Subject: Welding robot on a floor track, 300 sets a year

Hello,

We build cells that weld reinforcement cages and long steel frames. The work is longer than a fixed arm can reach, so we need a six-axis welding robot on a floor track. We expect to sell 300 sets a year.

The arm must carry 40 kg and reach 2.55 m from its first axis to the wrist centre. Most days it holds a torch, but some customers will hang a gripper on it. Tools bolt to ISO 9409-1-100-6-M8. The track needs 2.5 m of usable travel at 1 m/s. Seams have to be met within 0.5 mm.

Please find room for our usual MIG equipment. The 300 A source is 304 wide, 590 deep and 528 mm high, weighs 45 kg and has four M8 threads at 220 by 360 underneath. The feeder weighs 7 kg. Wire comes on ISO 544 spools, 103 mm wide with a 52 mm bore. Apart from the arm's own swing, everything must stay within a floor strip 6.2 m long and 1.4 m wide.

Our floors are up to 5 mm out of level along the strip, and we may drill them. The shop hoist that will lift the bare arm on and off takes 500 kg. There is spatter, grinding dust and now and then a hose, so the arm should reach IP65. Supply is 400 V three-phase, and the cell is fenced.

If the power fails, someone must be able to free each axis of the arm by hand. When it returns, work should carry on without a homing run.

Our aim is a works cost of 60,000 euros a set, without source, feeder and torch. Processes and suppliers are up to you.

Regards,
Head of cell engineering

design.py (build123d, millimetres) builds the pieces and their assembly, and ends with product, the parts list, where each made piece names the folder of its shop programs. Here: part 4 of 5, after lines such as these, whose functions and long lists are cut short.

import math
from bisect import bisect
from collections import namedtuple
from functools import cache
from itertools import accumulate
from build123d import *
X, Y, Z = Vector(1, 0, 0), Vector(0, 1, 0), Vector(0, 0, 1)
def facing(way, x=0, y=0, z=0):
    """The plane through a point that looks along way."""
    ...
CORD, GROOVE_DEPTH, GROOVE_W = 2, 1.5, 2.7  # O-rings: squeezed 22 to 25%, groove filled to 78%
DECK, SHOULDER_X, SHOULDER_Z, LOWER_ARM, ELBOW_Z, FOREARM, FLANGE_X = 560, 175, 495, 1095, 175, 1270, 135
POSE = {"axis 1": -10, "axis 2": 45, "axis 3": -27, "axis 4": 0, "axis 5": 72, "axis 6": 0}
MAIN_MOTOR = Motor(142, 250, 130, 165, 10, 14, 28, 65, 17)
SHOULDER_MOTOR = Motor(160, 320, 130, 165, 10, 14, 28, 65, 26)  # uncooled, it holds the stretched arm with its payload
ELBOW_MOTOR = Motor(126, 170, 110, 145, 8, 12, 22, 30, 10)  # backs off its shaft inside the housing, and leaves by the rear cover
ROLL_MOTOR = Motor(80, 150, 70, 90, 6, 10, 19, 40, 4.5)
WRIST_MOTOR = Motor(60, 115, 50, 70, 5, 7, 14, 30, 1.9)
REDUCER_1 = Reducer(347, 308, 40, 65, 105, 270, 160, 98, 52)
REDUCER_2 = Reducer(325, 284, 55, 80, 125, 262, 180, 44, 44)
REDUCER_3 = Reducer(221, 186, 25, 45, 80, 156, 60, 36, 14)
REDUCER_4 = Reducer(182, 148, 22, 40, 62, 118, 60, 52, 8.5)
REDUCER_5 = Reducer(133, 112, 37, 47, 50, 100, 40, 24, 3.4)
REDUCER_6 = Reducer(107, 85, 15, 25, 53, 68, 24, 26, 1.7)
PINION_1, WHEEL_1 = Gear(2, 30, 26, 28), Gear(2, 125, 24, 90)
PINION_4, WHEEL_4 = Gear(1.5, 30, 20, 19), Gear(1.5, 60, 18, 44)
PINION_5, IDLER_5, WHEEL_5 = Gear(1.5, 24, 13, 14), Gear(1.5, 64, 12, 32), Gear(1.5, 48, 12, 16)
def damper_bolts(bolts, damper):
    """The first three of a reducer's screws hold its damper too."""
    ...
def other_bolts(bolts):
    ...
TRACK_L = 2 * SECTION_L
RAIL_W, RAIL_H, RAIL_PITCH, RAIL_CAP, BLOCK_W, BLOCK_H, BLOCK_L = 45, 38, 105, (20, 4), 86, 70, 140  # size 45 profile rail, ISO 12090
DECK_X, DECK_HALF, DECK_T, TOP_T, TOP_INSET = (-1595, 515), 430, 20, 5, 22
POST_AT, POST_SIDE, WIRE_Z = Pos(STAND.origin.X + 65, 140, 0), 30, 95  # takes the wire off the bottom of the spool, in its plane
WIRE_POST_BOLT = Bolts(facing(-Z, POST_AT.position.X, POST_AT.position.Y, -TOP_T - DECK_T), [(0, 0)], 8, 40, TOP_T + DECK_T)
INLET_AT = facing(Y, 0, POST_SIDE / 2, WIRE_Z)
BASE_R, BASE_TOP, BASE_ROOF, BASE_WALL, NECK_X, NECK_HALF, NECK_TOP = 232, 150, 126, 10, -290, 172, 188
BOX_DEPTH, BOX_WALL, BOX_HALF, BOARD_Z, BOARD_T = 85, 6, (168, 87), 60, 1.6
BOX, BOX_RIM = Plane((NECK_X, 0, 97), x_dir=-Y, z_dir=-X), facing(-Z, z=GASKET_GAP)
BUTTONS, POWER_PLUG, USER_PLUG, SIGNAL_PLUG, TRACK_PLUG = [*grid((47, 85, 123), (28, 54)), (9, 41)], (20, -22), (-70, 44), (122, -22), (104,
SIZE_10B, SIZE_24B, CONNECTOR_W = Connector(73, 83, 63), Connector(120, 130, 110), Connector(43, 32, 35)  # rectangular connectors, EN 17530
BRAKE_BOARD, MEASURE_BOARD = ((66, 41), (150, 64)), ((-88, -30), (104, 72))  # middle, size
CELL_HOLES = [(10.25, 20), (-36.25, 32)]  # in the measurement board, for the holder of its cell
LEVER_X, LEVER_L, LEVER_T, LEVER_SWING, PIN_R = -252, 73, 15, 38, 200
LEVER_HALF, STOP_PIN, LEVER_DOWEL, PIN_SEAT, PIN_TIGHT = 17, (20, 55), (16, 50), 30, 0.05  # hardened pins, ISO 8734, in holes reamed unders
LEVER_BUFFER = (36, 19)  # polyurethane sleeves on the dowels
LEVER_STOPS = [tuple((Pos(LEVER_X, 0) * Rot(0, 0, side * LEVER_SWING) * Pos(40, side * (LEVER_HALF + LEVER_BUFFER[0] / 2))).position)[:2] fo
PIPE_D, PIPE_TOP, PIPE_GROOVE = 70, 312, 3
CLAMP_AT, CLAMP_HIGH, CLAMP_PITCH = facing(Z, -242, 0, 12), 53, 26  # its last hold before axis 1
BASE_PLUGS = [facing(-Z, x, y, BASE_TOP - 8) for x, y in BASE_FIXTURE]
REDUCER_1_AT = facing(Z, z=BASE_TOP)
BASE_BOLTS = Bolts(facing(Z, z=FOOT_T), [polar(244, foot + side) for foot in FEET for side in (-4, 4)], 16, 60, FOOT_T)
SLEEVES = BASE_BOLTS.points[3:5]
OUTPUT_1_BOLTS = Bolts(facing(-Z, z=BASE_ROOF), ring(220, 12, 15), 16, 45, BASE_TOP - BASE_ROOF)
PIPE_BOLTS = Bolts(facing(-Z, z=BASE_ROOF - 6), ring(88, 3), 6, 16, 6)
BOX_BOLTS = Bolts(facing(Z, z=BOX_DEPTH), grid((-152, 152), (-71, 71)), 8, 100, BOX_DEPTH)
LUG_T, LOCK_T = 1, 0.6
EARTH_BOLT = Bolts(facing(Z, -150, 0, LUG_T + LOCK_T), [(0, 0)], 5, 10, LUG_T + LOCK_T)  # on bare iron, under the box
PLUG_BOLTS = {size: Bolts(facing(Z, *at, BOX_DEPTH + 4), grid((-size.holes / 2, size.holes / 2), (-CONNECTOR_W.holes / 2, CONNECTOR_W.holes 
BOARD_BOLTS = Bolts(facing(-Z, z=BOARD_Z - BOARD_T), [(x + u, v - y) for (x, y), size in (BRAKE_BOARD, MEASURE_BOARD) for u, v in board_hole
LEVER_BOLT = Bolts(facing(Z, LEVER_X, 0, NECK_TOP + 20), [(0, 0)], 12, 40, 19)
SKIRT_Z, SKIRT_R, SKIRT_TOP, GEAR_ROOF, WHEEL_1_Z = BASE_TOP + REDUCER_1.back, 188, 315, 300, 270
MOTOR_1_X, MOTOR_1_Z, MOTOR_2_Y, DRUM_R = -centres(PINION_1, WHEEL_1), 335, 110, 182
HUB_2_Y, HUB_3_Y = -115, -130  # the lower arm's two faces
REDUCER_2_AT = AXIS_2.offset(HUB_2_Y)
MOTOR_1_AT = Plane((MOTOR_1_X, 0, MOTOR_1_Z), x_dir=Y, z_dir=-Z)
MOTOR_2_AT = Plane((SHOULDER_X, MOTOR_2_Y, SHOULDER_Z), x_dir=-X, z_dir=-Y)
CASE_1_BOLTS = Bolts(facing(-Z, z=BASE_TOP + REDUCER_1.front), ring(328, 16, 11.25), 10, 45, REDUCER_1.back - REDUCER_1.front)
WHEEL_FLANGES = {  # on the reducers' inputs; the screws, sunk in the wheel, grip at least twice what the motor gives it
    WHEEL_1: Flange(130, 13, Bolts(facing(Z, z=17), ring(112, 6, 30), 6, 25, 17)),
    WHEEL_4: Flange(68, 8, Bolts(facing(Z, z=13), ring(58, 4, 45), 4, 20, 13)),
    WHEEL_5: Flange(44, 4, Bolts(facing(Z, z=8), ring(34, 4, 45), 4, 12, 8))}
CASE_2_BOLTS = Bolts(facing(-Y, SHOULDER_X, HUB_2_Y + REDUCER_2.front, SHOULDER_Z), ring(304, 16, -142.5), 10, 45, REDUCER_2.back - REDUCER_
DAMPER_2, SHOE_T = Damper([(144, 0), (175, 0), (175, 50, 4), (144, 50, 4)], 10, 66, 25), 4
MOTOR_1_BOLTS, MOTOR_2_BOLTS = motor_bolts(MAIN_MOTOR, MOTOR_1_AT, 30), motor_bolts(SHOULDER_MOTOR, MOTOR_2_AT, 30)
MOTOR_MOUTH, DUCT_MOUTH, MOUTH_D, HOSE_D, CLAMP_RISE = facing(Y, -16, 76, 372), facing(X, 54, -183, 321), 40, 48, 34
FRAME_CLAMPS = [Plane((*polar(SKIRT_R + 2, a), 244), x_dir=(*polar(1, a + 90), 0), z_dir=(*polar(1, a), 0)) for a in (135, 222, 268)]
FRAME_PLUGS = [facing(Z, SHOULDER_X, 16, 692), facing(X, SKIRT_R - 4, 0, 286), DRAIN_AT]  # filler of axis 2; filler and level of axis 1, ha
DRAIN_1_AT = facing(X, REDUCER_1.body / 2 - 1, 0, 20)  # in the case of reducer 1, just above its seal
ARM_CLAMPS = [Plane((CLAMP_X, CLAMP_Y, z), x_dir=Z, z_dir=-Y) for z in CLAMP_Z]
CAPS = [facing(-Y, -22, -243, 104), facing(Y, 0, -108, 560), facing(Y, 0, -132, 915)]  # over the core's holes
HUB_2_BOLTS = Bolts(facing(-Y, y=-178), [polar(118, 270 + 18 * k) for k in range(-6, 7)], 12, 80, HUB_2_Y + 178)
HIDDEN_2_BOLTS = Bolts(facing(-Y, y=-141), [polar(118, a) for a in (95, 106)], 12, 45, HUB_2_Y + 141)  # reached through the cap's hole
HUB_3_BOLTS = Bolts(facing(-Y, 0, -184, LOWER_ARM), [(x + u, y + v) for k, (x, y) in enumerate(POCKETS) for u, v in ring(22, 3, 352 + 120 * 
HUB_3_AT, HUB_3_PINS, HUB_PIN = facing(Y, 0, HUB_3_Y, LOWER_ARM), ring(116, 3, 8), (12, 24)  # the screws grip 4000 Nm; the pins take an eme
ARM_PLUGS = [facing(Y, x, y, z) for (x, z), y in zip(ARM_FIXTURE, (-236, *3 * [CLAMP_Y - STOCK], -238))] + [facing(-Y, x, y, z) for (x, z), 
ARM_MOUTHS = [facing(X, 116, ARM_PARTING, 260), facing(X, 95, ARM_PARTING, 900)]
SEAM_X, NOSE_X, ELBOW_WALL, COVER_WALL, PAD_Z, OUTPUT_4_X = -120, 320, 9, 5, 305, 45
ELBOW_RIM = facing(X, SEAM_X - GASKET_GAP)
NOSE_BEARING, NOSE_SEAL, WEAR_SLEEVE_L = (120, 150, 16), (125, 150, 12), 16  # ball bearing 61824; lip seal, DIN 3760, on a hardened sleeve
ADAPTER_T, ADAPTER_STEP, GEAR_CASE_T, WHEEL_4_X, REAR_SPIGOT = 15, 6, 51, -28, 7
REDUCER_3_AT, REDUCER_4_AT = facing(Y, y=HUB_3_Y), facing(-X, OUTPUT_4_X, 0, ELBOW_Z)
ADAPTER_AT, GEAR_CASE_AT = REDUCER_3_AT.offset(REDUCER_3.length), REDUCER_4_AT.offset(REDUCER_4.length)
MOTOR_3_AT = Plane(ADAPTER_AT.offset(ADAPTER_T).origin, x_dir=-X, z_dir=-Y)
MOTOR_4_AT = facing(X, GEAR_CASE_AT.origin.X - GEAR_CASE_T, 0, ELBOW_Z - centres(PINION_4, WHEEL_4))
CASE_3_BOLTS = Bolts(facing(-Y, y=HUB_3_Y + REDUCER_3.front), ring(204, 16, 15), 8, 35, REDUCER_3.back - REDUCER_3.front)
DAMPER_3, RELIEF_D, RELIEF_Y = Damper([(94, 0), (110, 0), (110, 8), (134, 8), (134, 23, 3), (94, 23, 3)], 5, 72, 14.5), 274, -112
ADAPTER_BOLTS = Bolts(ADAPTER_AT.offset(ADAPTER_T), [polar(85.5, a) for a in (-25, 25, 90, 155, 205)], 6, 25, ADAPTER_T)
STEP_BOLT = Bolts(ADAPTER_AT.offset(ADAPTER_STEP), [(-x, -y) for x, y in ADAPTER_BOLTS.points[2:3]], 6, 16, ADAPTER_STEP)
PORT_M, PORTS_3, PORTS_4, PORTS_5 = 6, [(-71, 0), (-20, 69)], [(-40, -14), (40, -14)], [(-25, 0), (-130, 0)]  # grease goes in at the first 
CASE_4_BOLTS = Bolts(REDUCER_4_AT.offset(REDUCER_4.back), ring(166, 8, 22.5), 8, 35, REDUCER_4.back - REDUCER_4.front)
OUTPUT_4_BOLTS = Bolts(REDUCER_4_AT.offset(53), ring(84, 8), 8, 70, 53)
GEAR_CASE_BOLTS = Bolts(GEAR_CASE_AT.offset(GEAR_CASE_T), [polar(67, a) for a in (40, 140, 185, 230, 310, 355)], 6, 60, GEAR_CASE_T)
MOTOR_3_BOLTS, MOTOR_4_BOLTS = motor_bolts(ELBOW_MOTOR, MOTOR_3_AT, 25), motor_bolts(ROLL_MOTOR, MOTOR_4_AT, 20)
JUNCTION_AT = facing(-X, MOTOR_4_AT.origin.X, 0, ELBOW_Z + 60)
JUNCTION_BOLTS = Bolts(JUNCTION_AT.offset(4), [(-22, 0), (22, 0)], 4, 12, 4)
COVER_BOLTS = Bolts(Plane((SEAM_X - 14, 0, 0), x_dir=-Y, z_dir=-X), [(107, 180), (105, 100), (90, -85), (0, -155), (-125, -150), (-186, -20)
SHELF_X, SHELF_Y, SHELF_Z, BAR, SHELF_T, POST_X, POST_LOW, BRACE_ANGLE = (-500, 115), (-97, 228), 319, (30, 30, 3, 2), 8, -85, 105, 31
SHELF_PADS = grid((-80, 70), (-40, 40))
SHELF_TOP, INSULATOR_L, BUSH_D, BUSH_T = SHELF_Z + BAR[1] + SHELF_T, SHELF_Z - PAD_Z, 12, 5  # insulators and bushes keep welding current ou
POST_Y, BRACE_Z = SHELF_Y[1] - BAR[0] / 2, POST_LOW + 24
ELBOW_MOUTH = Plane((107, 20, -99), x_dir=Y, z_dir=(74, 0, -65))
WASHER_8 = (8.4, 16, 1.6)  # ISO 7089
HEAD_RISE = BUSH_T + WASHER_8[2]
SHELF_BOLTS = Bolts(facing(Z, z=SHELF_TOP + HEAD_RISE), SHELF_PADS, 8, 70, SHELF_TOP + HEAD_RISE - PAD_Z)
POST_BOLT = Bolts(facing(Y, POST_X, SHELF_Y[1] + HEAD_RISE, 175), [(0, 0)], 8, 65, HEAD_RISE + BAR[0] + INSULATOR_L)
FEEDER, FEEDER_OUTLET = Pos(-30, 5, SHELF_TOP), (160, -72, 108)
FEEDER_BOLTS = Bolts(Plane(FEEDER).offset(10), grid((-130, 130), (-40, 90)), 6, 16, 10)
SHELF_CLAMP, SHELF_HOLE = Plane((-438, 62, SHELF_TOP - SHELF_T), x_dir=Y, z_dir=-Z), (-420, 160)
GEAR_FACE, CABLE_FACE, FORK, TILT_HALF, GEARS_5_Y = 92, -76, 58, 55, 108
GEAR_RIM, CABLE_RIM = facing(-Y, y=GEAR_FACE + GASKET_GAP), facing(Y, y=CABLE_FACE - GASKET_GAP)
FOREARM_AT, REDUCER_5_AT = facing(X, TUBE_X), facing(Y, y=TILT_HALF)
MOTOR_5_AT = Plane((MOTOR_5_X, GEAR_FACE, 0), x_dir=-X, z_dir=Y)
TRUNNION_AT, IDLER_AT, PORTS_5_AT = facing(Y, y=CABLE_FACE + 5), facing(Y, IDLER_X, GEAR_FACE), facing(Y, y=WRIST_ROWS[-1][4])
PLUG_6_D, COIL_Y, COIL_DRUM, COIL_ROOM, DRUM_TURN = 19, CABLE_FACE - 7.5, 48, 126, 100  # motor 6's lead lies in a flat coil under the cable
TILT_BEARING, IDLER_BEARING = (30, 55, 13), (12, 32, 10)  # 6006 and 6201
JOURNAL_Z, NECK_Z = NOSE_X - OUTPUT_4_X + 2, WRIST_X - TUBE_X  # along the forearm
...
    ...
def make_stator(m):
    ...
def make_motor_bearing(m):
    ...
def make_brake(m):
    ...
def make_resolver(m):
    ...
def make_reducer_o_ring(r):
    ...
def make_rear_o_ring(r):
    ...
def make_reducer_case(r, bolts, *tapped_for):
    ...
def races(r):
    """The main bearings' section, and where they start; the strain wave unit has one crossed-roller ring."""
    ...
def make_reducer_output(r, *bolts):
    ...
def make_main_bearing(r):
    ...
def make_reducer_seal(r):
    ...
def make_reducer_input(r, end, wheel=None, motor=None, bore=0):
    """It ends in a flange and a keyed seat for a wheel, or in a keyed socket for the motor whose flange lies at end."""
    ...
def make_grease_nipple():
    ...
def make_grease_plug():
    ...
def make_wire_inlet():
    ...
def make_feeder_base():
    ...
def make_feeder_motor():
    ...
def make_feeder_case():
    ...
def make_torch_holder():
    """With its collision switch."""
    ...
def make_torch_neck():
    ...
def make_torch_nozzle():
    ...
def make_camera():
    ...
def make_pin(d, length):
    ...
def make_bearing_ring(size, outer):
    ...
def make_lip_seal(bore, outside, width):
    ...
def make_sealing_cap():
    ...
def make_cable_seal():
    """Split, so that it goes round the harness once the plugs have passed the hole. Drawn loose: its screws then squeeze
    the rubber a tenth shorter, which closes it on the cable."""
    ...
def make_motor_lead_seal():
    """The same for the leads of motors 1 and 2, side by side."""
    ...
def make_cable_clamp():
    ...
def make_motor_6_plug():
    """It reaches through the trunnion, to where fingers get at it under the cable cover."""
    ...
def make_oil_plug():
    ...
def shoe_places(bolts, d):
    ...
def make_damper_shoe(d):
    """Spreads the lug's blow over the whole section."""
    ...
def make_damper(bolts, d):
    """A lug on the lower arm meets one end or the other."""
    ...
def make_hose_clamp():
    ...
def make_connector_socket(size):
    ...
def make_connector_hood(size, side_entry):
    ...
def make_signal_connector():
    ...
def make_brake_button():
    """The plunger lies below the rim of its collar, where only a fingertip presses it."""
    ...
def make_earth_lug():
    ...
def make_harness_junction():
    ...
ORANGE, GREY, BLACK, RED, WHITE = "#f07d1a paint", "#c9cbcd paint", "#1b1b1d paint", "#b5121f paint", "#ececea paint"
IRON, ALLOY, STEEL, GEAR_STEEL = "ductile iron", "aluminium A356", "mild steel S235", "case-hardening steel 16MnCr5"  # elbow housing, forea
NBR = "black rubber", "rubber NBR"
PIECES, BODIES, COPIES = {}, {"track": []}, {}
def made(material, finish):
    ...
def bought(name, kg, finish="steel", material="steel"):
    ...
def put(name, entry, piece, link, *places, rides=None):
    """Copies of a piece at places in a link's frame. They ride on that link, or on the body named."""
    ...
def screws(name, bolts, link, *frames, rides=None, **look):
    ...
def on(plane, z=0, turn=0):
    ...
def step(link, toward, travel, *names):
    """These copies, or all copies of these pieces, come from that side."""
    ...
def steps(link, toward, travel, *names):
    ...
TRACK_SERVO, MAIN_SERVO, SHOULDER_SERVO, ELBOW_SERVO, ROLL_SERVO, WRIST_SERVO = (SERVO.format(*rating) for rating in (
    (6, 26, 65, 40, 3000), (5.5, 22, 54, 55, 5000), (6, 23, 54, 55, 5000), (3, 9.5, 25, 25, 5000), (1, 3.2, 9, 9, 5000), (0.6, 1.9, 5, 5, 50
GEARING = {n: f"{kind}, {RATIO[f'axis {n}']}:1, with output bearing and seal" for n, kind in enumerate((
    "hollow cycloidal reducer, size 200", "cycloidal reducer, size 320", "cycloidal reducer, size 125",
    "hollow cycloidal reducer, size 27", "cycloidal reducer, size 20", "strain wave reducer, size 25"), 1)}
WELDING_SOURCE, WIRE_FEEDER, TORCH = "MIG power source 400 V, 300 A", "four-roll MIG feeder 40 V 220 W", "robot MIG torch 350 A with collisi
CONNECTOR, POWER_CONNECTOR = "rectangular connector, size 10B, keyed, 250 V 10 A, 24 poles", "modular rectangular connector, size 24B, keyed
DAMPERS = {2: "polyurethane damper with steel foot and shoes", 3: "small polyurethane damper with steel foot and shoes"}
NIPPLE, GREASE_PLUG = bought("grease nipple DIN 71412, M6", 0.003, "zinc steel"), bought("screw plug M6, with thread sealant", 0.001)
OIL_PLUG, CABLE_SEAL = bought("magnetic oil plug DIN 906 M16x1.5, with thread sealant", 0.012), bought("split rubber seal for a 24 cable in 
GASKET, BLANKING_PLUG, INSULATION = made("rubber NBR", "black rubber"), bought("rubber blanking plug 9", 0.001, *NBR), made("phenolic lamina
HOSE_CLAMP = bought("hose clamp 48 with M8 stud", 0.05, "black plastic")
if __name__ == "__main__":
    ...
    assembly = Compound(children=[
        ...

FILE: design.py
        *screws("Wire post screw", WIRE_POST_BOLT, "carriage"),  # Wire post screw
        *put("Wire inlet", bought("wire conduit inlet fitting M12", 0.04, "brass", "brass"), make_wire_inlet(), "carriage", POST_AT * on(INLET_AT)),  # Wire inlet

        *put("Base", made(IRON, ORANGE), make_base(), "base"),  # Base
        *screws("Base screw", BASE_BOLTS, "base"),  # Base screw
        *put("Blanking plug", BLANKING_PLUG, make_pin(9, 6), "base", *BASE_PLUGS),  # Blanking plug
        *put("Guide sleeve", made("steel C45", "blackened steel"), make_guide_sleeve(), "base", *[Pos(x, y, -TOP_T) for x, y in SLEEVES]),  # Guide sleeve
        *screws("Output 1 screw", OUTPUT_1_BOLTS, "base"),  # Output 1 screw
        *put("Cable pipe", made("steel C45", "blackened steel"), make_cable_pipe(), "base", Pos(0, 0, BASE_ROOF)),  # Cable pipe
        *screws("Pipe screw", PIPE_BOLTS, "base"),  # Pipe screw
        *put("Cable clamp", bought("split cable clamp, three ways, with M8 stud", 0.08, "black plastic"), make_cable_clamp(), "base", CLAMP_AT),  # Cable clamp
        *put("Lever washer", bought("washer ISO 7093, M12", 0.022), make_ring(13, 37, -3, 0), "base", on(LEVER_BOLT.seat, -LEVER_BOLT.grip)),  # Lever washer
        *put("Stop lever", made(STEEL, ORANGE), make_stop_lever(), "base", on(LEVER_BOLT.seat, -LEVER_BOLT.grip), rides="stop lever"),  # Stop lever
        *put("Lever bush", made("steel C45", "blackened steel"), make_lever_bush(), "base", on(LEVER_BOLT.seat, -LEVER_BOLT.grip)),  # Lever bush
        *screws("Lever screw", LEVER_BOLT, "base"),  # Lever screw
        *put("Lever dowel", bought("hardened dowel pin 16 x 50", 0.079), make_pin(*LEVER_DOWEL), "base", *[Pos(x, y, NECK_TOP - PIN_SEAT) for x, y in LEVER_STOPS]),  # Lever dowel
        *put("Lever buffer", bought("polyurethane buffer sleeve 15.5 x 36, 95 Shore A", 0.02, "black rubber", "TPU"), make_ring(LEVER_DOWEL[0] - 0.5, LEVER_BUFFER[0], 0, LEVER_BUFFER[1]), "base", *[Pos(x, y, NECK_TOP) for x, y in LEVER_STOPS]),  # Lever buffer
        *put("Earth lug", bought("ring terminal M5, 6 mm2", 0.003, "copper", "copper"), make_earth_lug(), "base", on(BOX) * on(EARTH_BOLT.seat, -EARTH_BOLT.grip)),  # Earth lug
        *put("Earth lock washer", bought("toothed lock washer DIN 6798, M5", 0.0003), make_ring(5.3, 10, -LOCK_T, 0), "base", on(BOX) * on(EARTH_BOLT.seat)),  # Earth lock washer
        *screws("Earth screw", EARTH_BOLT, "base", BOX),  # Earth screw
        *put("Box gasket", GASKET, make_gasket(make_connection_box(), BOX_RIM), "base", on(BOX) * on(BOX_RIM)),  # Box gasket
        *put("Connection box", made(ALLOY, BLACK), make_connection_box(), "base", BOX),  # Connection box
        *screws("Box screw", BOX_BOLTS, "base", BOX),  # Box screw
        *put("Power socket", bought(POWER_CONNECTOR, 0.4, "#9fa1a3 paint", "aluminium"), make_connector_socket(SIZE_24B), "base", on(BOX, BOX_DEPTH) * Pos(*POWER_PLUG)),  # Power socket
        *put("Power plug", bought(POWER_CONNECTOR, 0.55, "#9fa1a3 paint", "aluminium"), make_connector_hood(SIZE_24B, False), "base", on(BOX, BOX_DEPTH) * Pos(*POWER_PLUG)),  # Power plug
        *put("Connector socket", bought(CONNECTOR, 0.2, "#9fa1a3 paint", "aluminium"), make_connector_socket(SIZE_10B), "base", on(BOX, BOX_DEPTH) * Pos(*USER_PLUG)),  # Connector socket
        *put("User plug", bought(CONNECTOR, 0.25, "#9fa1a3 paint", "aluminium"), make_connector_hood(SIZE_10B, True), "base", on(BOX, BOX_DEPTH) * Pos(*USER_PLUG)),  # User plug
        *[copy for bolts in PLUG_BOLTS.values() for copy in screws("Socket screw", bolts, "base", BOX)],  # Socket screw
        *put("Signal connector", bought("round connector M16x1.5, 12 poles, keyed", 0.09, "nickel", "brass"), make_signal_connector(), "base", *[on(BOX, BOX_DEPTH) * Pos(*at) for at in (SIGNAL_PLUG, TRACK_PLUG)]),  # Signal connector
        *put("Brake button", bought("push button M12x0.75 with guard collar, IP67, 24 V 2 A", 0.012, "nickel", "brass"), make_brake_button(), "base", *[on(BOX, BOX_DEPTH) * Pos(*at) for at in BUTTONS]),  # Brake button
        *put("Brake board", made("FR4", "green plastic"), make_board(BRAKE_BOARD), "base", on(BOX) * on(facing(-Z, *BRAKE_BOARD[0], BOARD_Z))),  # Brake board
        *put("Measurement board", made("FR4", "green plastic"), make_board(MEASURE_BOARD, CELL_HOLES), "base", on(BOX) * on(facing(-Z, *MEASURE_BOARD[0], BOARD_Z))),  # Measurement board
        *screws("Board screw", BOARD_BOLTS, "base", BOX),  # Board screw

        *put("Turning frame", made(IRON, ORANGE), make_turning_frame(), "frame"),  # Turning frame
        *put("Reducer 1 case", bought(GEARING[1], 0.3 * REDUCER_1.kg, ORANGE), make_reducer_case(REDUCER_1, within(CASE_1_BOLTS, REDUCER_1_AT)), "frame", REDUCER_1_AT),  # Reducer 1 case
        *put("Reducer 1 bearing", bought(GEARING[1], 0.015 * REDUCER_1.kg), make_main_bearing(REDUCER_1), "frame", *[on(REDUCER_1_AT, z) for z in races(REDUCER_1)[1]]),  # Reducer 1 bearing
        *put("Reducer 1 seal", bought(GEARING[1], 0.002 * REDUCER_1.kg, "black rubber", "rubber FKM"), make_reducer_seal(REDUCER_1), "frame", REDUCER_1_AT),  # Reducer 1 seal
        *put("Reducer 1 O-ring", bought(GEARING[1], 0.002, *NBR), make_reducer_o_ring(REDUCER_1), "frame", REDUCER_1_AT),  # Reducer 1 O-ring
        *put("Reducer 1 output", bought(GEARING[1], 0.6 * REDUCER_1.kg), make_reducer_output(REDUCER_1, within(OUTPUT_1_BOLTS, REDUCER_1_AT)), "frame", on(REDUCER_1_AT, 0, -POSE["axis 1"]), rides="carriage"),  # Reducer 1 output
        *put("Reducer 1 input", bought(GEARING[1], 0.05 * REDUCER_1.kg), make_reducer_input(REDUCER_1, WHEEL_1_Z - BASE_TOP, WHEEL_1, bore=PIPE_D + 4), "frame", REDUCER_1_AT, rides="wheel 1"),  # Reducer 1 input
        *screws("Case 1 screw", CASE_1_BOLTS, "frame", finish=ORANGE),  # Case 1 screw
        *put("Pipe O-ring", bought(GEARING[1], 0.001, *NBR), make_o_ring(PIPE_D + GROOVE_DEPTH, PIPE_GROOVE + GROOVE_W / 2), "base", REDUCER_1_AT),  # Pipe O-ring
        *put("Wheel 1", made(GEAR_STEEL, "steel"), make_gear(WHEEL_1), "frame", Pos(0, 0, WHEEL_1_Z), rides="wheel 1"),  # Wheel 1
        *screws("Wheel 1 screw", WHEEL_FLANGES[WHEEL_1].bolts, "frame", Pos(0, 0, WHEEL_1_Z), rides="wheel 1"),  # Wheel 1 screw
        *put("Pinion 1", made(GEAR_STEEL, "steel"), make_gear(PINION_1), "frame", on(MOTOR_1_AT, MAIN_MOTOR.reach - PINION_1.width, 90), rides="rotor 1"),  # Pinion 1
        *put("Main motor housing", bought(MAIN_SERVO, 0.24 * MAIN_MOTOR.kg, ORANGE, "aluminium"), make_opened_motor(MAIN_MOTOR, False), "frame", MOTOR_1_AT),  # Main motor housing
        *put("Main motor cover", bought(MAIN_SERVO, 0.03 * MAIN_MOTOR.kg, ORANGE, "aluminium"), make_opened_motor(MAIN_MOTOR, True), "frame", MOTOR_1_AT),  # Main motor cover
        *put("Main motor stator", bought(MAIN_SERVO, 0.36 * MAIN_MOTOR.kg, "copper"), make_stator(MAIN_MOTOR), "frame", MOTOR_1_AT),  # Main motor stator
        *put("Main motor rotor", bought(MAIN_SERVO, 0.22 * MAIN_MOTOR.kg), make_rotor(MAIN_MOTOR), "frame", on(MOTOR_1_AT, 0, 90), rides="rotor 1"),  # Main motor rotor
        *put("Main motor bearing", bought(MAIN_SERVO, 0.01 * MAIN_MOTOR.kg), make_motor_bearing(MAIN_MOTOR), "frame", *[on(MOTOR_1_AT, z) for z in along(MAIN_MOTOR, 0.04, 0.615)]),  # Main motor bearing
        *put("Main motor brake", bought(MAIN_SERVO, 0.12 * MAIN_MOTOR.kg, "blackened steel"), make_brake(MAIN_MOTOR), "frame", MOTOR_1_AT),  # Main motor brake
        *put("Main motor resolver", bought(MAIN_SERVO, 0.01 * MAIN_MOTOR.kg, "brass"), make_resolver(MAIN_MOTOR), "frame", MOTOR_1_AT),  # Main motor resolver
        *put("Main motor O-ring", bought(MAIN_SERVO, 0.001, *NBR), make_motor_o_ring(MAIN_MOTOR), "frame", MOTOR_1_AT),  # Main motor O-ring
        *screws("Motor 1 screw", MOTOR_1_BOLTS, "frame", finish=ORANGE),  # Motor 1 screw
        *put("Pipe seal", bought("radial lip seal 70 x 85 x 8", 0.03, *NBR), make_lip_seal(PIPE_D, 85, 8), "frame", Pos(0, 0, GEAR_ROOF)),  # Pipe seal
        *put("Stop pin", bought("hardened dowel pin 20 x 55", 0.135), make_pin(*STOP_PIN), "frame", facing(-Z, PIN_R, 0, SKIRT_Z + PIN_SEAT)),  # Stop pin
        *put("Reducer 2 case", bought(GEARING[2], 0.3 * REDUCER_2.kg, ORANGE), make_reducer_case(REDUCER_2, within(CASE_2_BOLTS, REDUCER_2_AT)), "frame", REDUCER_2_AT),  # Reducer 2 case
        *put("Reducer 2 bearing", bought(GEARING[2], 0.015 * REDUCER_2.kg), make_main_bearing(REDUCER_2), "frame", *[on(REDUCER_2_AT, z) for z in races(REDUCER_2)[1]]),  # Reducer 2 bearing
        *put("Reducer 2 seal", bought(GEARING[2], 0.002 * REDUCER_2.kg, "black rubber", "rubber FKM"), make_reducer_seal(REDUCER_2), "frame", REDUCER_2_AT),  # Reducer 2 seal
        *put("Reducer 2 O-ring", bought(GEARING[2], 0.002, *NBR), make_reducer_o_ring(REDUCER_2), "frame", REDUCER_2_AT),  # Reducer 2 O-ring
        *put("Reducer 2 output", bought(GEARING[2], 0.6 * REDUCER_2.kg), make_reducer_output(REDUCER_2, *[within(b, facing(Y, y=HUB_2_Y)) for b in (HUB_2_BOLTS, HIDDEN_2_BOLTS)]), "frame", on(REDUCER_2_AT, 0, POSE["axis 2"]), rides="lower arm"),  # Reducer 2 output
        *put("Reducer 2 input", bought(GEARING[2], 0.05 * REDUCER_2.kg), make_reducer_input(REDUCER_2, MOTOR_2_Y - HUB_2_Y, motor=SHOULDER_MOTOR), "frame", on(REDUCER_2_AT, 0, 180), rides="rotor 2"),  # Reducer 2 input
        *screws("Case 2 screw", other_bolts(CASE_2_BOLTS), "frame", finish=ORANGE),  # Case 2 screw
        *put("Shoulder motor housing", bought(SHOULDER_SERVO, 0.27 * SHOULDER_MOTOR.kg, ORANGE, "aluminium"), make_motor_housing(SHOULDER_MOTOR), "frame", MOTOR_2_AT),  # Shoulder motor housing
        *put("Shoulder motor stator", bought(SHOULDER_SERVO, 0.36 * SHOULDER_MOTOR.kg, "copper"), make_stator(SHOULDER_MOTOR), "frame", MOTOR_2_AT),  # Shoulder motor stator
        *put("Shoulder motor rotor", bought(SHOULDER_SERVO, 0.22 * SHOULDER_MOTOR.kg), make_rotor(SHOULDER_MOTOR), "frame", MOTOR_2_AT, rides="rotor 2"),  # Shoulder motor rotor
        *put("Shoulder motor bearing", bought(SHOULDER_SERVO, 0.01 * SHOULDER_MOTOR.kg), make_motor_bearing(SHOULDER_MOTOR), "frame", *[on(MOTOR_2_AT, z) for z in along(SHOULDER_MOTOR, 0.04, 0.615)]),  # Shoulder motor bearing
        *put("Shoulder motor brake", bought(SHOULDER_SERVO, 0.12 * SHOULDER_MOTOR.kg, "blackened steel"), make_brake(SHOULDER_MOTOR), "frame", MOTOR_2_AT),  # Shoulder motor brake
        *put("Shoulder motor resolver", bought(SHOULDER_SERVO, 0.01 * SHOULDER_MOTOR.kg, "brass"), make_resolver(SHOULDER_MOTOR), "frame", MOTOR_2_AT),  # Shoulder motor resolver
        *put("Shoulder motor O-ring", bought(SHOULDER_SERVO, 0.001, *NBR), make_motor_o_ring(SHOULDER_MOTOR), "frame", MOTOR_2_AT),  # Shoulder motor O-ring
        *screws("Motor 2 screw", MOTOR_2_BOLTS, "frame", finish=ORANGE),  # Motor 2 screw
        *put("Damper 2", bought(DAMPERS[2], 0.5, ORANGE), make_damper(CASE_2_BOLTS, DAMPER_2), "frame", CASE_2_BOLTS.seat),  # Damper 2
        *put("Damper 2 shoe", bought(DAMPERS[2], 0.05, ORANGE), make_damper_shoe(DAMPER_2), "frame", *[on(CASE_2_BOLTS.seat) * at for at in shoe_places(CASE_2_BOLTS, DAMPER_2)]),  # Damper 2 shoe
        *screws("Damper 2 screw", damper_bolts(CASE_2_BOLTS, DAMPER_2), "frame"),  # Damper 2 screw
        *put("Motor lead seal", bought("split rubber seal for two 16 cables in a 52 hole, with clamp screws", 0.04, *NBR), make_motor_lead_seal(), "frame", MOTOR_MOUTH),  # Motor lead seal
        *put("Oil plug", OIL_PLUG, make_oil_plug(), "frame", *FRAME_PLUGS, on(REDUCER_1_AT) * on(DRAIN_1_AT)),  # Oil plug
        *put("Cable seal", CABLE_SEAL, make_cable_seal(), "frame", DUCT_MOUTH.offset(1)),  # Cable seal

        *put("Hose clamp", HOSE_CLAMP, make_hose_clamp(), "frame", *FRAME_CLAMPS),  # Hose clamp

        *put("Lower arm", made(IRON, ORANGE), make_lower_arm(), "lower arm"),  # Lower arm
        *screws("Hub 2 screw", HUB_2_BOLTS, "lower arm", finish=ORANGE),  # Hub 2 screw
        *screws("Inner hub screw", HIDDEN_2_BOLTS, "lower arm"),  # Inner hub screw
        *screws("Hub 3 screw", HUB_3_BOLTS, "lower arm"),  # Hub 3 screw
        *put("Hub 3 dowel", bought("hardened dowel pin 12 x 24", 0.021), make_pin(*HUB_PIN), "lower arm", *[on(HUB_3_AT) * Pos(x, y, -HUB_PIN[1] / 2) for x, y in HUB_3_PINS]),  # Hub 3 dowel
        *put("Blanking plug", BLANKING_PLUG, make_pin(9, 6), "lower arm", *ARM_PLUGS),  # Blanking plug
        *put("Sealing cap", bought("sealing cap VK 72 x 8", 0.03, *NBR), make_sealing_cap(), "lower arm", *CAPS),  # Sealing cap
        *put("Cable seal", CABLE_SEAL, make_cable_seal(), "lower arm", *ARM_MOUTHS),  # Cable seal
        *put("Hose clamp", HOSE_CLAMP, make_hose_clamp(), "lower arm", *ARM_CLAMPS),  # Hose clamp

        *put("Elbow housing", made(ALLOY, ORANGE), make_elbow_housing(), "elbow"),  # Elbow housing
        *put("Elbow gasket", GASKET, make_gasket(make_elbow_cover(), ELBOW_RIM), "elbow", ELBOW_RIM),  # Elbow gasket
        *put("Elbow cover", made(ALLOY, ORANGE), make_elbow_cover(), "elbow"),  # Elbow cover
        *screws("Elbow cover screw", COVER_BOLTS, "elbow"),  # Elbow cover screw
        *put("Reducer 3 case", bought(GEARING[3], 0.3 * REDUCER_3.kg, ORANGE), make_reducer_case(REDUCER_3, within(CASE_3_BOLTS, REDUCER_3_AT), within(ADAPTER_BOLTS, REDUCER_3_AT), within(STEP_BOLT, REDUCER_3_AT)), "elbow", REDUCER_3_AT),  # Reducer 3 case
        *put("Reducer 3 bearing", bought(GEARING[3], 0.015 * REDUCER_3.kg), make_main_bearing(REDUCER_3), "elbow", *[on(REDUCER_3_AT, z) for z in races(REDUCER_3)[1]]),  # Reducer 3 bearing
        *put("Reducer 3 seal", bought(GEARING[3], 0.002 * REDUCER_3.kg, "black rubber", "rubber FKM"), make_reducer_seal(REDUCER_3), "elbow", REDUCER_3_AT),  # Reducer 3 seal
        *put("Reducer 3 O-ring", bought(GEARING[3], 0.002, *NBR), make_reducer_o_ring(REDUCER_3), "elbow", REDUCER_3_AT),  # Reducer 3 O-ring
        *put("Reducer 3 rear O-ring", bought(GEARING[3], 0.002, *NBR), make_rear_o_ring(REDUCER_3), "elbow", REDUCER_3_AT),  # Reducer 3 rear O-ring
        *put("Reducer 3 output", bought(GEARING[3], 0.6 * REDUCER_3.kg), make_reducer_output(REDUCER_3, within(HUB_3_BOLTS, HUB_3_AT)), "elbow", on(REDUCER_3_AT, 0, -POSE["axis 3"]), rides="lower arm"),  # Reducer 3 output
        *put("Reducer 3 input", bought(GEARING[3], 0.05 * REDUCER_3.kg), make_reducer_input(REDUCER_3, REDUCER_3.length + ADAPTER_T, motor=ELBOW_MOTOR), "elbow", on(REDUCER_3_AT, 0, 180), rides="rotor 3"),  # Reducer 3 input
        *screws("Case 3 screw", other_bolts(CASE_3_BOLTS), "elbow", finish=ORANGE),  # Case 3 screw
        *put("Damper 3", bought(DAMPERS[3], 0.18, "black rubber"), make_damper(CASE_3_BOLTS, DAMPER_3), "elbow", CASE_3_BOLTS.seat),  # Damper 3
        *put("Damper 3 shoe", bought(DAMPERS[3], 0.023, "blackened steel"), make_damper_shoe(DAMPER_3), "elbow", *[on(CASE_3_BOLTS.seat) * at for at in shoe_places(CASE_3_BOLTS, DAMPER_3)]),  # Damper 3 shoe
        *screws("Damper 3 screw", damper_bolts(CASE_3_BOLTS, DAMPER_3), "elbow"),  # Damper 3 screw
        *put("Motor adapter", made("aluminium 6061-T6", "aluminium"), make_motor_adapter(), "elbow", ADAPTER_AT),  # Motor adapter
        *screws("Adapter screw", ADAPTER_BOLTS, "elbow"),  # Adapter screw
        *screws("Short adapter screw", STEP_BOLT, "elbow"),  # Short adapter screw
        *put("Elbow motor housing", bought(ELBOW_SERVO, 0.27 * ELBOW_MOTOR.kg, BLACK, "aluminium"), make_motor_housing(ELBOW_MOTOR), "elbow", MOTOR_3_AT),  # Elbow motor housing
        *put("Elbow motor stator", bought(ELBOW_SERVO, 0.36 * ELBOW_MOTOR.kg, "copper"), make_stator(ELBOW_MOTOR), "elbow", MOTOR_3_AT),  # Elbow motor stator
        *put("Elbow motor rotor", bought(ELBOW_SERVO, 0.22 * ELBOW_MOTOR.kg), make_rotor(ELBOW_MOTOR), "elbow", MOTOR_3_AT, rides="rotor 3"),  # Elbow motor rotor
        *put("Elbow motor bearing", bought(ELBOW_SERVO, 0.01 * ELBOW_MOTOR.kg), make_motor_bearing(ELBOW_MOTOR), "elbow", *[on(MOTOR_3_AT, z) for z in along(ELBOW_MOTOR, 0.04, 0.615)]),  # Elbow motor bearing
        *put("Elbow motor brake", bought(ELBOW_SERVO, 0.12 * ELBOW_MOTOR.kg, "blackened steel"), make_brake(ELBOW_MOTOR), "elbow", MOTOR_3_AT),  # Elbow motor brake
        *put("Elbow motor resolver", bought(ELBOW_SERVO, 0.01 * ELBOW_MOTOR.kg, "brass"), make_resolver(ELBOW_MOTOR), "elbow", MOTOR_3_AT),  # Elbow motor resolver
        *put("Elbow motor O-ring", bought(ELBOW_SERVO, 0.001, *NBR), make_motor_o_ring(ELBOW_MOTOR), "elbow", MOTOR_3_AT),  # Elbow motor O-ring
        *screws("Motor 3 screw", MOTOR_3_BOLTS, "elbow"),  # Motor 3 screw
        *put("Reducer 4 case", bought(GEARING[4], 0.3 * REDUCER_4.kg, "steel"), make_reducer_case(REDUCER_4, within(CASE_4_BOLTS, REDUCER_4_AT), within(GEAR_CASE_BOLTS, REDUCER_4_AT)), "elbow", REDUCER_4_AT),  # Reducer 4 case
        *put("Reducer 4 bearing", bought(GEARING[4], 0.015 * REDUCER_4.kg), make_main_bearing(REDUCER_4), "elbow", *[on(REDUCER_4_AT, z) for z in races(REDUCER_4)[1]]),  # Reducer 4 bearing
        *put("Reducer 4 seal", bought(GEARING[4], 0.002 * REDUCER_4.kg, "black rubber", "rubber FKM"), make_reducer_seal(REDUCER_4), "elbow", REDUCER_4_AT),  # Reducer 4 seal
        *put("Reducer 4 O-ring", bought(GEARING[4], 0.002, *NBR), make_reducer_o_ring(REDUCER_4), "elbow", REDUCER_4_AT),  # Reducer 4 O-ring
        *put("Reducer 4 rear O-ring", bought(GEARING[4], 0.002, *NBR), make_rear_o_ring(REDUCER_4), "elbow", REDUCER_4_AT),  # Reducer 4 rear O-ring
        *put("Reducer 4 output", bought(GEARING[4], 0.6 * REDUCER_4.kg), make_reducer_output(REDUCER_4, within(OUTPUT_4_BOLTS, REDUCER_4_AT)), "elbow", on(REDUCER_4_AT, 0, -POSE["axis 4"]), rides="forearm"),  # Reducer 4 output
        *put("Reducer 4 input", bought(GEARING[4], 0.05 * REDUCER_4.kg), make_reducer_input(REDUCER_4, OUTPUT_4_X - WHEEL_4_X, WHEEL_4, bore=33), "elbow", REDUCER_4_AT, rides="wheel 4"),  # Reducer 4 input
        *screws("Case 4 screw", CASE_4_BOLTS, "elbow"),  # Case 4 screw
        *put("Wheel 4", made(GEAR_STEEL, "steel"), make_gear(WHEEL_4), "elbow", on(REDUCER_4_AT, OUTPUT_4_X - WHEEL_4_X), rides="wheel 4"),  # Wheel 4
        *screws("Wheel 4 screw", WHEEL_FLANGES[WHEEL_4].bolts, "elbow", on(REDUCER_4_AT, OUTPUT_4_X - WHEEL_4_X), rides="wheel 4"),  # Wheel 4 screw
        *put("Pinion 4", made(GEAR_STEEL, "steel"), make_gear(PINION_4), "elbow", on(MOTOR_4_AT, ROLL_MOTOR.reach - PINION_4.width), rides="rotor 4"),  # Pinion 4
        *put("Gear case", made("aluminium 6061-T6", "aluminium"), make_gear_case(), "elbow", GEAR_CASE_AT),  # Gear case
        *screws("Gear case screw", GEAR_CASE_BOLTS, "elbow"),  # Gear case screw
        *put("Gear case seal", bought("radial lip seal 30 x 40 x 7", 0.01, *NBR), make_lip_seal(30, 40, 7), "elbow", on(GEAR_CASE_AT, GEAR_CASE_T - 7)),  # Gear case seal
        *put("Roll motor housing", bought(ROLL_SERVO, 0.24 * ROLL_MOTOR.kg, BLACK, "aluminium"), make_opened_motor(ROLL_MOTOR, False), "elbow", MOTOR_4_AT),  # Roll motor housing
        *put("Roll motor cover", bought(ROLL_SERVO, 0.03 * ROLL_MOTOR.kg, BLACK, "aluminium"), make_opened_motor(ROLL_MOTOR, True), "elbow", MOTOR_4_AT),  # Roll motor cover
        *put("Roll motor stator", bought(ROLL_SERVO, 0.36 * ROLL_MOTOR.kg, "copper"), make_stator(ROLL_MOTOR), "elbow", MOTOR_4_AT),  # Roll motor stator
        *put("Roll motor rotor", bought(ROLL_SERVO, 0.22 * ROLL_MOTOR.kg), make_rotor(ROLL_MOTOR), "elbow", MOTOR_4_AT, rides="rotor 4"),  # Roll motor rotor
        *put("Roll motor bearing", bought(ROLL_SERVO, 0.01 * ROLL_MOTOR.kg), make_motor_bearing(ROLL_MOTOR), "elbow", *[on(MOTOR_4_AT, z) for z in along(ROLL_MOTOR, 0.04, 0.615)]),  # Roll motor bearing
        *put("Roll motor brake", bought(ROLL_SERVO, 0.12 * ROLL_MOTOR.kg, "blackened steel"), make_brake(ROLL_MOTOR), "elbow", MOTOR_4_AT),  # Roll motor brake
        *put("Roll motor resolver", bought(ROLL_SERVO, 0.01 * ROLL_MOTOR.kg, "brass"), make_resolver(ROLL_MOTOR), "elbow", MOTOR_4_AT),  # Roll motor resolver
        *put("Roll motor O-ring", bought(ROLL_SERVO, 0.001, *NBR), make_motor_o_ring(ROLL_MOTOR), "elbow", MOTOR_4_AT),  # Roll motor O-ring
        *screws("Motor 4 screw", MOTOR_4_BOLTS, "elbow"),  # Motor 4 screw
        *put("Harness junction", bought("connector block with five keyed plugs, 600 V 30 A", 0.1, "black plastic", "PA6"), make_harness_junction(), "elbow", JUNCTION_AT),  # Harness junction
        *screws("Junction screw", JUNCTION_BOLTS, "elbow"),  # Junction screw
        *put("Nose bearing inner ring", bought("ball bearing 61824, 120 x 150 x 16", 0.28), make_bearing_ring(NOSE_BEARING, False), "elbow", facing(X, NOSE_X - NOSE_BEARING[2] - NOSE_SEAL[2] - 3, 0, ELBOW_Z), rides="forearm"),  # Nose bearing inner ring
        *put("Nose bearing outer ring", bought("ball bearing 61824, 120 x 150 x 16", 0.28), make_bearing_ring(NOSE_BEARING, True), "elbow", facing(X, NOSE_X - NOSE_BEARING[2] - NOSE_SEAL[2] - 3, 0, ELBOW_Z)),  # Nose bearing outer ring
        *put("Nose seal", bought("radial lip seal 125 x 150 x 12", 0.1, *NBR), make_lip_seal(*NOSE_SEAL), "elbow", facing(X, NOSE_X - NOSE_SEAL[2] - 1, 0, ELBOW_Z)),  # Nose seal
        *put("Grease nipple", NIPPLE, make_grease_nipple(), "elbow", on(ADAPTER_BOLTS.seat) * Pos(*PORTS_3[0]), on(GEAR_CASE_BOLTS.seat) * Pos(*PORTS_4[0])),  # Grease nipple
        *put("Grease plug", GREASE_PLUG, make_grease_plug(), "elbow", on(ADAPTER_BOLTS.seat) * Pos(*PORTS_3[1]), on(GEAR_CASE_BOLTS.seat) * Pos(*PORTS_4[1])),  # Grease plug
        *put("Cable seal", CABLE_SEAL, make_cable_seal(), "elbow", ELBOW_MOUTH),  # Cable seal
        *put("Insulator", INSULATION, make_insulator(), "elbow", *[Pos(x, y, PAD_Z) for x, y in SHELF_PADS], on(POST_BOLT.seat, -POST_BOLT.grip)),  # Insulator
        *put("Insulating bush", INSULATION, make_insulating_bush(), "elbow", *[Pos(x, y, SHELF_TOP) for x, y in SHELF_PADS], on(POST_BOLT.seat, -HEAD_RISE)),  # Insulating bush
        *put("Shelf washer", {"bought": "ISO7089 M8"}, make_ring(*WASHER_8[:2], 0, WASHER_8[2]), "elbow", *[Pos(x, y, SHELF_TOP + BUSH_T) for x, y in SHELF_PADS], on(POST_BOLT.seat, -WASHER_8[2])),  # Shelf washer
        *put("Shelf grommet", bought("rubber grommet 48 x 60", 0.01, *NBR), make_ring(48, 60, -SHELF_T - 1, 1), "elbow", Pos(*SHELF_HOLE, SHELF_TOP)),  # Shelf grommet
        *put("Shelf plate", made("aluminium 6061-T6", "aluminium"), make_shelf_plate(), "elbow"),  # Shelf plate
        *put("Shelf rail", made("aluminium 6063-T6", "aluminium"), make_shelf_rail(), "elbow", *[Pos(0, y, SHELF_Z + BAR[1] / 2) for y in (SHELF_Y[0] + BAR[0] / 2, POST_Y)]),  # Shelf rail
        *put("Shelf bar", made("aluminium 6063-T6", "aluminium"), make_shelf_bar(), "elbow", *[Pos(x, 0, SHELF_Z + BAR[1] / 2) for x in (SHELF_X[0] + BAR[0] / 2, SHELF_PADS[0][0], SHELF_PADS[-1][0])]),  # Shelf bar
        *put("Shelf post", made("aluminium 6063-T6", "aluminium"), make_shelf_post(), "elbow", Pos(POST_X, POST_Y, 0)),  # Shelf post
        *put("Shelf brace", made("aluminium 6063-T6", "aluminium"), make_shelf_brace(), "elbow", on(Plane((POST_X - BAR[0] / 2, POST_Y, BRACE_Z), x_dir=-X, z_dir=Y), 0, BRACE_ANGLE)),  # Shelf brace
        *screws("Shelf screw", SHELF_BOLTS, "elbow"),  # Shelf screw
        *screws("Post screw", POST_BOLT, "elbow"),  # Post screw
        *put("Hose clamp", HOSE_CLAMP, make_hose_clamp(), "elbow", SHELF_CLAMP),  # Hose clamp
        *put("Feeder base", bought(WIRE_FEEDER, 1.2, "#3a3b3d paint", "aluminium"), make_feeder_base(), "elbow", FEEDER),  # Feeder base
        *put("Feeder case", bought(WIRE_FEEDER, 4, "#d3203a paint"), make_feeder_case(), "elbow", FEEDER),  # Feeder case
        *put("Feeder motor", bought(WIRE_FEEDER, 1.5, BLACK), make_feeder_motor(), "elbow", FEEDER),  # Feeder motor
        *screws("Feeder screw", FEEDER_BOLTS, "elbow"),  # Feeder screw

        *put("Forearm", made(ALLOY, ORANGE), make_forearm(), "forearm", FOREARM_AT),  # Forearm
        *put("Wear sleeve", bought("hardened and ground seal sleeve 120 x 125 x 16", 0.12), make_ring(NOSE_BEARING[0] - PIN_TIGHT, NOSE_SEAL[0], -WEAR_SLEEVE_L, 0), "forearm", on(FOREARM_AT, JOURNAL_Z)),  # Wear sleeve
        *screws("Output 4 screw", OUTPUT_4_BOLTS, "forearm", Pos(-FOREARM, 0, -ELBOW_Z)),  # Output 4 screw
        *put("Wrist body", made(ALLOY, ORANGE), make_wrist_body(), "forearm"),  # Wrist body
        *screws("Wrist screw", NECK_BOLTS, "forearm", finish=ORANGE),  # Wrist screw
        *put("Wrist washer", {"bought": "ISO7089 M8", "finish": ORANGE}, make_ring(*WASHER_8[:2], 0, WASHER_8[2]), "forearm", *[on(NECK_BOLTS.seat) * Pos(x, y, -WASHER_8[2]) for x, y in NECK_BOLTS.points]),  # Wrist washer
        *put("Reducer 5 case", bought(GEARING[5], 0.3 * REDUCER_5.kg, "steel"), make_reducer_case(REDUCER_5, within(CASE_5_BOLTS, REDUCER_5_AT)), "forearm", REDUCER_5_AT),  # Reducer 5 case
        *put("Reducer 5 bearing", bought(GEARING[5], 0.015 * REDUCER_5.kg), make_main_bearing(REDUCER_5), "forearm", *[on(REDUCER_5_AT, z) for z in races(REDUCER_5)[1]]),  # Reducer 5 bearing
        *put("Reducer 5 seal", bought(GEARING[5], 0.002 * REDUCER_5.kg, "black rubber", "rubber FKM"), make_reducer_seal(REDUCER_5), "forearm", REDUCER_5_AT),  # Reducer 5 seal
        *put("Reducer 5 O-ring", bought(GEARING[5], 0.002, *NBR), make_reducer_o_ring(REDUCER_5), "forearm", REDUCER_5_AT),  # Reducer 5 O-ring
        *put("Reducer 5 output", bought(GEARING[5], 0.6 * REDUCER_5.kg), make_reducer_output(REDUCER_5, within(OUTPUT_5_BOLTS, REDUCER_5_AT)), "forearm", on(REDUCER_5_AT, 0, POSE["axis 5"]), rides="tilt"),  # Reducer 5 output
        *put("Reducer 5 input", bought(GEARING[5], 0.05 * REDUCER_5.kg), make_reducer_input(REDUCER_5, GEARS_5_Y - TILT_HALF, WHEEL_5), "forearm", REDUCER_5_AT, rides="wheel 5"),  # Reducer 5 input
        *screws("Case 5 screw", CASE_5_BOLTS, "forearm"),  # Case 5 screw
        *put("Wheel 5", made(GEAR_STEEL, "steel"), make_gear(WHEEL_5), "forearm", facing(Y, y=GEARS_5_Y), rides="wheel 5"),  # Wheel 5
        *screws("Wheel 5 screw", WHEEL_FLANGES[WHEEL_5].bolts, "forearm", facing(Y, y=GEARS_5_Y), rides="wheel 5"),  # Wheel 5 screw
        *put("Idler 5", made(GEAR_STEEL, "steel"), make_gear(IDLER_5), "forearm", on(IDLER_AT, GEARS_5_Y - GEAR_FACE, 180 / IDLER_5.teeth), rides="idler 5"),  # Idler 5
        *put("Pinion 5", made(GEAR_STEEL, "steel"), make_gear(PINION_5), "forearm", on(MOTOR_5_AT, GEARS_5_Y - GEAR_FACE), rides="rotor 5"),  # Pinion 5
        *put("Idler stud", made("steel C45", "blackened steel"), make_idler_stud(), "forearm", IDLER_AT),  # Idler stud
        *put("Idler bearing inner ring", bought("sealed ball bearing 6201-2RS, 12 x 32 x 10", 0.018), make_bearing_ring(IDLER_BEARING, False), "forearm", on(IDLER_AT, GEARS_5_Y - GEAR_FACE)),  # Idler bearing inner ring
        *put("Idler bearing outer ring", bought("sealed ball bearing 6201-2RS, 12 x 32 x 10", 0.018), make_bearing_ring(IDLER_BEARING, True), "forearm", on(IDLER_AT, GEARS_5_Y - GEAR_FACE), rides="idler 5"),  # Idler bearing outer ring
        *put("Idler washer", bought("washer ISO 7093, M6", 0.003), make_ring(6.4, 18, -1.6, 0), "forearm", IDLER_BOLT.seat),  # Idler washer
        *screws("Idler screw", IDLER_BOLT, "forearm"),  # Idler screw
        *put("Motor plate", made("steel C45", "blackened steel"), make_motor_plate(), "forearm", MOTOR_5_AT),  # Motor plate
        *screws("Motor plate screw", PLATE_5_BOLTS, "forearm"),  # Motor plate screw
        *put("Wrist motor housing", bought(WRIST_SERVO, 0.24 * WRIST_MOTOR.kg, BLACK, "aluminium"), make_opened_motor(WRIST_MOTOR, False), "forearm", MOTOR_5_AT),  # Wrist motor housing
        *put("Wrist motor cover", bought(WRIST_SERVO, 0.03 * WRIST_MOTOR.kg, BLACK, "aluminium"), make_opened_motor(WRIST_MOTOR, True), "forearm", MOTOR_5_AT),  # Wrist motor cover
        *put("Wrist motor stator", bought(WRIST_SERVO, 0.36 * WRIST_MOTOR.kg, "copper"), make_stator(WRIST_MOTOR), "forearm", MOTOR_5_AT),  # Wrist motor stator
        *put("Wrist motor rotor", bought(WRIST_SERVO, 0.22 * WRIST_MOTOR.kg), make_rotor(WRIST_MOTOR), "forearm", MOTOR_5_AT, rides="rotor 5"),  # Wrist motor rotor
        *put("Wrist motor bearing", bought(WRIST_SERVO, 0.01 * WRIST_MOTOR.kg), make_motor_bearing(WRIST_MOTOR), "forearm", *[on(MOTOR_5_AT, z) for z in along(WRIST_MOTOR, 0.04, 0.615)]),  # Wrist motor bearing
        *put("Wrist motor brake", bought(WRIST_SERVO, 0.12 * WRIST_MOTOR.kg, "blackened steel"), make_brake(WRIST_MOTOR), "forearm", MOTOR_5_AT),  # Wrist motor brake
        *put("Wrist motor resolver", bought(WRIST_SERVO, 0.01 * WRIST_MOTOR.kg, "brass"), make_resolver(WRIST_MOTOR), "forearm", MOTOR_5_AT),  # Wrist motor resolver
        *put("Wrist motor O-ring", bought(WRIST_SERVO, 0.001, *NBR), make_motor_o_ring(WRIST_MOTOR), "forearm", MOTOR_5_AT),  # Wrist motor O-ring
        *screws("Motor 5 screw", MOTOR_5_BOLTS, "forearm"),  # Motor 5 screw
        *put("Trunnion", made("steel C45", "blackened steel"), make_trunnion(), "forearm", TRUNNION_AT),  # Trunnion
        *screws("Trunnion screw", TRUNNION_BOLTS, "forearm"),  # Trunnion screw
        *put("Gear cover gasket", GASKET, make_gasket(make_gear_cover(), GEAR_RIM), "forearm", GEAR_RIM),  # Gear cover gasket
        *put("Gear cover", made(ALLOY, ORANGE), make_gear_cover(), "forearm"),  # Gear cover
        *screws("Gear cover screw", GEAR_COVER_BOLTS, "forearm"),  # Gear cover screw
        *put("Grease plug", GREASE_PLUG, make_grease_plug(), "forearm", *[on(PORTS_5_AT) * Pos(*at) for at in PORTS_5]),  # Grease plug
        *put("Cable cover gasket", GASKET, make_gasket(make_cable_cover(), CABLE_RIM), "forearm", CABLE_RIM),  # Cable cover gasket
        *put("Cable cover", made(ALLOY, ORANGE), make_cable_cover(), "forearm"),  # Cable cover
        *screws("Cable cover screw", CABLE_COVER_BOLTS, "forearm"),  # Cable cover screw

        *put("Tilting housing", made(ALLOY, ORANGE), make_tilting_housing(), "tilt"),  # Tilting housing
        *screws("Output 5 screw", OUTPUT_5_BOLTS, "tilt"),  # Output 5 screw
        *put("Tilt bearing inner ring", bought("sealed ball bearing 6006-2RS, 30 x 55 x 13", 0.06), make_bearing_ring(TILT_BEARING, False), "tilt", facing(Y, y=-TILT_HALF), rides="forearm"),  # Tilt bearing inner ring
        *put("Tilt bearing outer ring", bought("sealed ball bearing 6006-2RS, 30 x 55 x 13", 0.06), make_bearing_ring(TILT_BEARING, True), "tilt", facing(Y, y=-TILT_HALF)),  # Tilt bearing outer ring
        *put("Reducer 6 case", bought(GEARING[6], 0.3 * REDUCER_6.kg, "blackened steel"), make_reducer_case(REDUCER_6, within(CASE_6_BOLTS, REDUCER_6_AT), within(MOTOR_6_BOLTS, REDUCER_6_AT)), "tilt", REDUCER_6_AT),  # Reducer 6 case
        *put("Reducer 6 bearing", bought(GEARING[6], 0.015 * REDUCER_6.kg), make_main_bearing(REDUCER_6), "tilt", *[on(REDUCER_6_AT, z) for z in races(REDUCER_6)[1]]),  # Reducer 6 bearing
        *put("Reducer 6 seal", bought(GEARING[6], 0.002 * REDUCER_6.kg, "black rubber", "rubber FKM"), make_reducer_seal(REDUCER_6), "tilt", REDUCER_6_AT),  # Reducer 6 seal
        *put("Reducer 6 O-ring", bought(GEARING[6], 0.002, *NBR), make_reducer_o_ring(REDUCER_6), "tilt", REDUCER_6_AT),  # Reducer 6 O-ring
        *put("Reducer 6 output", bought(GEARING[6], 0.6 * REDUCER_6.kg), make_reducer_output(REDUCER_6, within(FLANGE_BOLTS, Plane((0, 0, -FLANGE_T), x_dir=Y, z_dir=-Z))), "tilt", on(REDUCER_6_AT, 0, -POSE["axis 6"]), rides="flange"),  # Reducer 6 output
        *put("Reducer 6 input", bought(GEARING[6], 0.05 * REDUCER_6.kg), make_reducer_input(REDUCER_6, REDUCER_6.length, motor=WRIST_MOTOR), "tilt", on(REDUCER_6_AT, 0, 180), rides="rotor 6"),  # Reducer 6 input
        *screws("Case 6 screw", CASE_6_BOLTS, "tilt"),  # Case 6 screw
        *put("Wrist motor housing", bought(WRIST_SERVO, 0.24 * WRIST_MOTOR.kg, BLACK, "aluminium"), make_opened_motor(WRIST_MOTOR, False), "tilt", MOTOR_6_AT),  # Wrist motor housing
        *put("Wrist motor cover", bought(WRIST_SERVO, 0.03 * WRIST_MOTOR.kg, BLACK, "aluminium"), make_opened_motor(WRIST_MOTOR, True), "tilt", MOTOR_6_AT),  # Wrist motor cover
        *put("Wrist motor stator", bought(WRIST_SERVO, 0.36 * WRIST_MOTOR.kg, "copper"), make_stator(WRIST_MOTOR), "tilt", MOTOR_6_AT),  # Wrist motor stator
        *put("Wrist motor rotor", bought(WRIST_SERVO, 0.22 * WRIST_MOTOR.kg), make_rotor(WRIST_MOTOR), "tilt", MOTOR_6_AT, rides="rotor 6"),  # Wrist motor rotor
        *put("Wrist motor bearing", bought(WRIST_SERVO, 0.01 * WRIST_MOTOR.kg), make_motor_bearing(WRIST_MOTOR), "tilt", *[on(MOTOR_6_AT, z) for z in along(WRIST_MOTOR, 0.04, 0.615)]),  # Wrist motor bearing
        *put("Wrist motor brake", bought(WRIST_SERVO, 0.12 * WRIST_MOTOR.kg, "blackened steel"), make_brake(WRIST_MOTOR), "tilt", MOTOR_6_AT),  # Wrist motor brake
        *put("Wrist motor resolver", bought(WRIST_SERVO, 0.01 * WRIST_MOTOR.kg, "brass"), make_resolver(WRIST_MOTOR), "tilt", MOTOR_6_AT),  # Wrist motor resolver
        *put("Wrist motor O-ring", bought(WRIST_SERVO, 0.001, *NBR), make_motor_o_ring(WRIST_MOTOR), "tilt", MOTOR_6_AT),  # Wrist motor O-ring
        *screws("Motor 6 screw", MOTOR_6_BOLTS, "tilt"),  # Motor 6 screw
        *put("Motor 6 plug", bought("angled hybrid plug M15x1, keyed, 630 V 9 A", 0.05, "nickel", "brass"), make_motor_6_plug(), "tilt", facing(-Y, y=-socket(WRIST_MOTOR).X)),  # Motor 6 plug
        *put("Cable drum", made("PA12", "black plastic"), make_cable_drum(), "tilt", on(facing(-Y, y=COIL_Y), 0, DRUM_TURN)),  # Cable drum

        *put("Tool flange", made("alloy steel 42CrMo4", "blackened steel"), make_tool_flange(), "flange"),  # Tool flange
        *screws("Flange screw", FLANGE_BOLTS, "flange"),  # Flange screw
        *put("Pilot ring", made("steel C45", "blackened steel"), make_pilot_ring(), "flange"),  # Pilot ring
        *put("Tool dowel", {"bought": "ISO2338 8x20"}, make_pin(8, 20), "flange", Pos(*TOOL_PIN[0], -10)),  # Tool dowel
        *put("Tool plate", made("aluminium 6061-T6", "aluminium"), make_tool_plate(), "flange"),  # Tool plate
        *screws("Tool plate screw", TOOL_BOLTS, "flange"),  # Tool plate screw
        *put("Torch holder", bought(TORCH, 1.2, "black plastic", "aluminium"), make_torch_holder(), "flange", Pos(0, TORCH_Y, 0)),  # Torch holder
        *put("Torch neck", bought(TORCH, 0.6), make_torch_neck(), "flange", Pos(0, TORCH_Y, 0)),  # Torch neck
        *put("Torch nozzle", bought(TORCH, 0.12, "copper", "copper"), make_torch_nozzle(), "flange", Pos(0, TORCH_Y, 0) * NOZZLE_AT),  # Torch nozzle
        *screws("Torch screw", TORCH_BOLTS, "flange"),  # Torch screw
        *put("Camera", bought("stereo camera 24 V 6 W", 0.6, "black plastic", "aluminium"), make_camera(), "flange", Pos(0, CAMERA_Y, TOOL_T)),  # Camera
        *screws("Camera screw", CAMERA_BOLTS, "flange"),  # Camera screw
    ])

    beams = [COPIES["Track beam"][k::2] for k in (0, 1)]  # of each section
    welds = [*zip(COPIES["Rack strip"] + COPIES["Rail strip"], COPIES["Track beam"]),
             *((a, b) for k in (0, 1) for a in [*COPIES["Cross tube"][3 * k:3 * k + 3], COPIES["End plate"][k]] for b in beams[k]),  # MAG fillets
             *((a, b) for a in COPIES["Deck bearer"] for b in ["Deck-1", *COPIES["Deck tube"]]),
             *((a, "Deck-1") for a in COPIES["Deck tube"]), *zip(COPIES["Tube cap"], 2 * COPIES["Deck tube"]),
             *((a, b) for a in COPIES["Shelf bar"] + ["Shelf plate-1"] for b in COPIES["Shelf rail"]),  # TIG
             ("Shelf post-1", "Shelf rail-2"), ("Shelf brace-1", "Shelf rail-2"), ("Shelf brace-1", "Shelf post-1")]
    # Seals, caps, plugs and grommets are sold oversize, and drawn as they sit
    presses = [("Track pinion-1", "Track gearbox output-1"), ("Pinion 1-1", "Main motor rotor-1"), ("Pinion 4-1", "Roll motor rotor-1"), ("Pinion 5-1", "Wrist motor rotor-1"),
               ("Nose bearing outer ring-1", "Elbow housing-1"), ("Nose bearing inner ring-1", "Forearm-1"), ("Idler bearing outer ring-1", "Idler 5-1"), ("Idler bearing inner ring-1", "Idler stud-1"),
               ("Tilt bearing outer ring-1", "Tilting housing-1"), ("Pinion bearing inner ring-1", "Track gearbox output-1"), ("Wear sleeve-1", "Forearm-1"),
               *zip(COPIES["Lever buffer"], COPIES["Lever dowel"]), *((a, "Deck-1") for a in COPIES["Deck dowel"]), *((a, "Lower arm-1") for a in COPIES["Hub 3 dowel"]),
               *((cap, COPIES["Rail"][k * RAIL_PITCH // TRACK_L]) for k, cap in enumerate(COPIES["Rail cap"])),
               ("Motor lead seal-1", "Turning frame-1"), ("Pipe seal-1", "Turning frame-1"), ("Nose seal-1", "Elbow housing-1"), ("Gear case seal-1", "Gear case-1"),
               ("Stop pin-1", "Turning frame-1"), ("Tool dowel-1", "Tool plate-1"), *((a, "Base-1") for a in COPIES["Lever dowel"]), *((a, "Lower arm-1") for a in COPIES["Sealing cap"]),
               *zip(COPIES["Blanking plug"], len(BASE_PLUGS) * ["Base-1"] + len(ARM_PLUGS) * ["Lower arm-1"]), ("Shelf grommet-1", "Shelf plate-1"),
               *zip(COPIES["Cable seal"], ("Turning frame-1", "Lower arm-1", "Lower arm-1", "Elbow housing-1"))]

    section_steps = [[{"put": beams[k][:1]}, *steps("track", -Y, 100, COPIES["Cross tube"][3 * k:3 * k + 3], beams[k][1]), step("track", Z, 60, f"Rack strip-{k + 1}", f"Rail strip-{k + 1}"),
                      step("track", end, 60, f"End plate-{k + 1}")] for k, end in enumerate((-X, X))]
    track_order = [
        *section_steps[0], {"group": "section", "steps": section_steps[1]}, step("track", X, 60, "@section"),
        *steps("track", Y, 150, "Joining plate-1", COPIES["Joining screw"][:8], COPIES["Track foot"][:4], COPIES["Foot screw"][:16], COPIES["Anchor plate"][:4]),
        *steps("track", -Y, 150, "Joining plate-2", COPIES["Joining screw"][8:], COPIES["Track foot"][4:], COPIES["Foot screw"][16:], COPIES["Anchor plate"][4:]),
        *steps("track", Z, 300, "Levelling screw", "Anchor screw", "Track cover", "Track cover screw", "Rail", "Rail screw", "Rail cap", "Rack", "Rack screw", "Chain trough-1"),
        {"group": "trough", "steps": [{"put": ["Chain trough-2"]}, step("track", Z, 120, "Chain end bracket", "Strain relief"),
                                      step("track", Y, 30, *COPIES["Trough screw"][:4]), step("track", -Y, 30, *COPIES["Trough screw"][4:])]},
        step("track", Z, 300, "@trough"),

        {"group": "deck", "steps": [{"put": ["Deck tube-1"]}, step("carriage", -X, 40, "Tube cap-1"), step("carriage", X, 40, "Tube cap-3"), step("carriage", Z, 40, "Deck"),
                                    *steps("carriage", -Z, 120, "Deck bearer", "Deck tube-2"), step("carriage", -X, 40, "Tube cap-2"), step("carriage", X, 40, "Tube cap-4"),
                                    *steps("carriage", Z, 60, "Deck top", "Deck dowel", "Deck top screw", "Reel stand", "Wire post", ["Welder base", "Welder case", "Welder front", "Welder handle"]),
                                    step("carriage", -Z, 150, "Welder screw", "Reel stand screw", "Wire post screw"), step("carriage", Y, 60, "Wire inlet"),
                                    step("carriage", X, 100, "Reel spindle"), step("carriage", -X, 120, "Spindle screw"), *steps("carriage", X, 100, "Reel collar", "Drag spring", "Collar washer", "Collar screw")]},
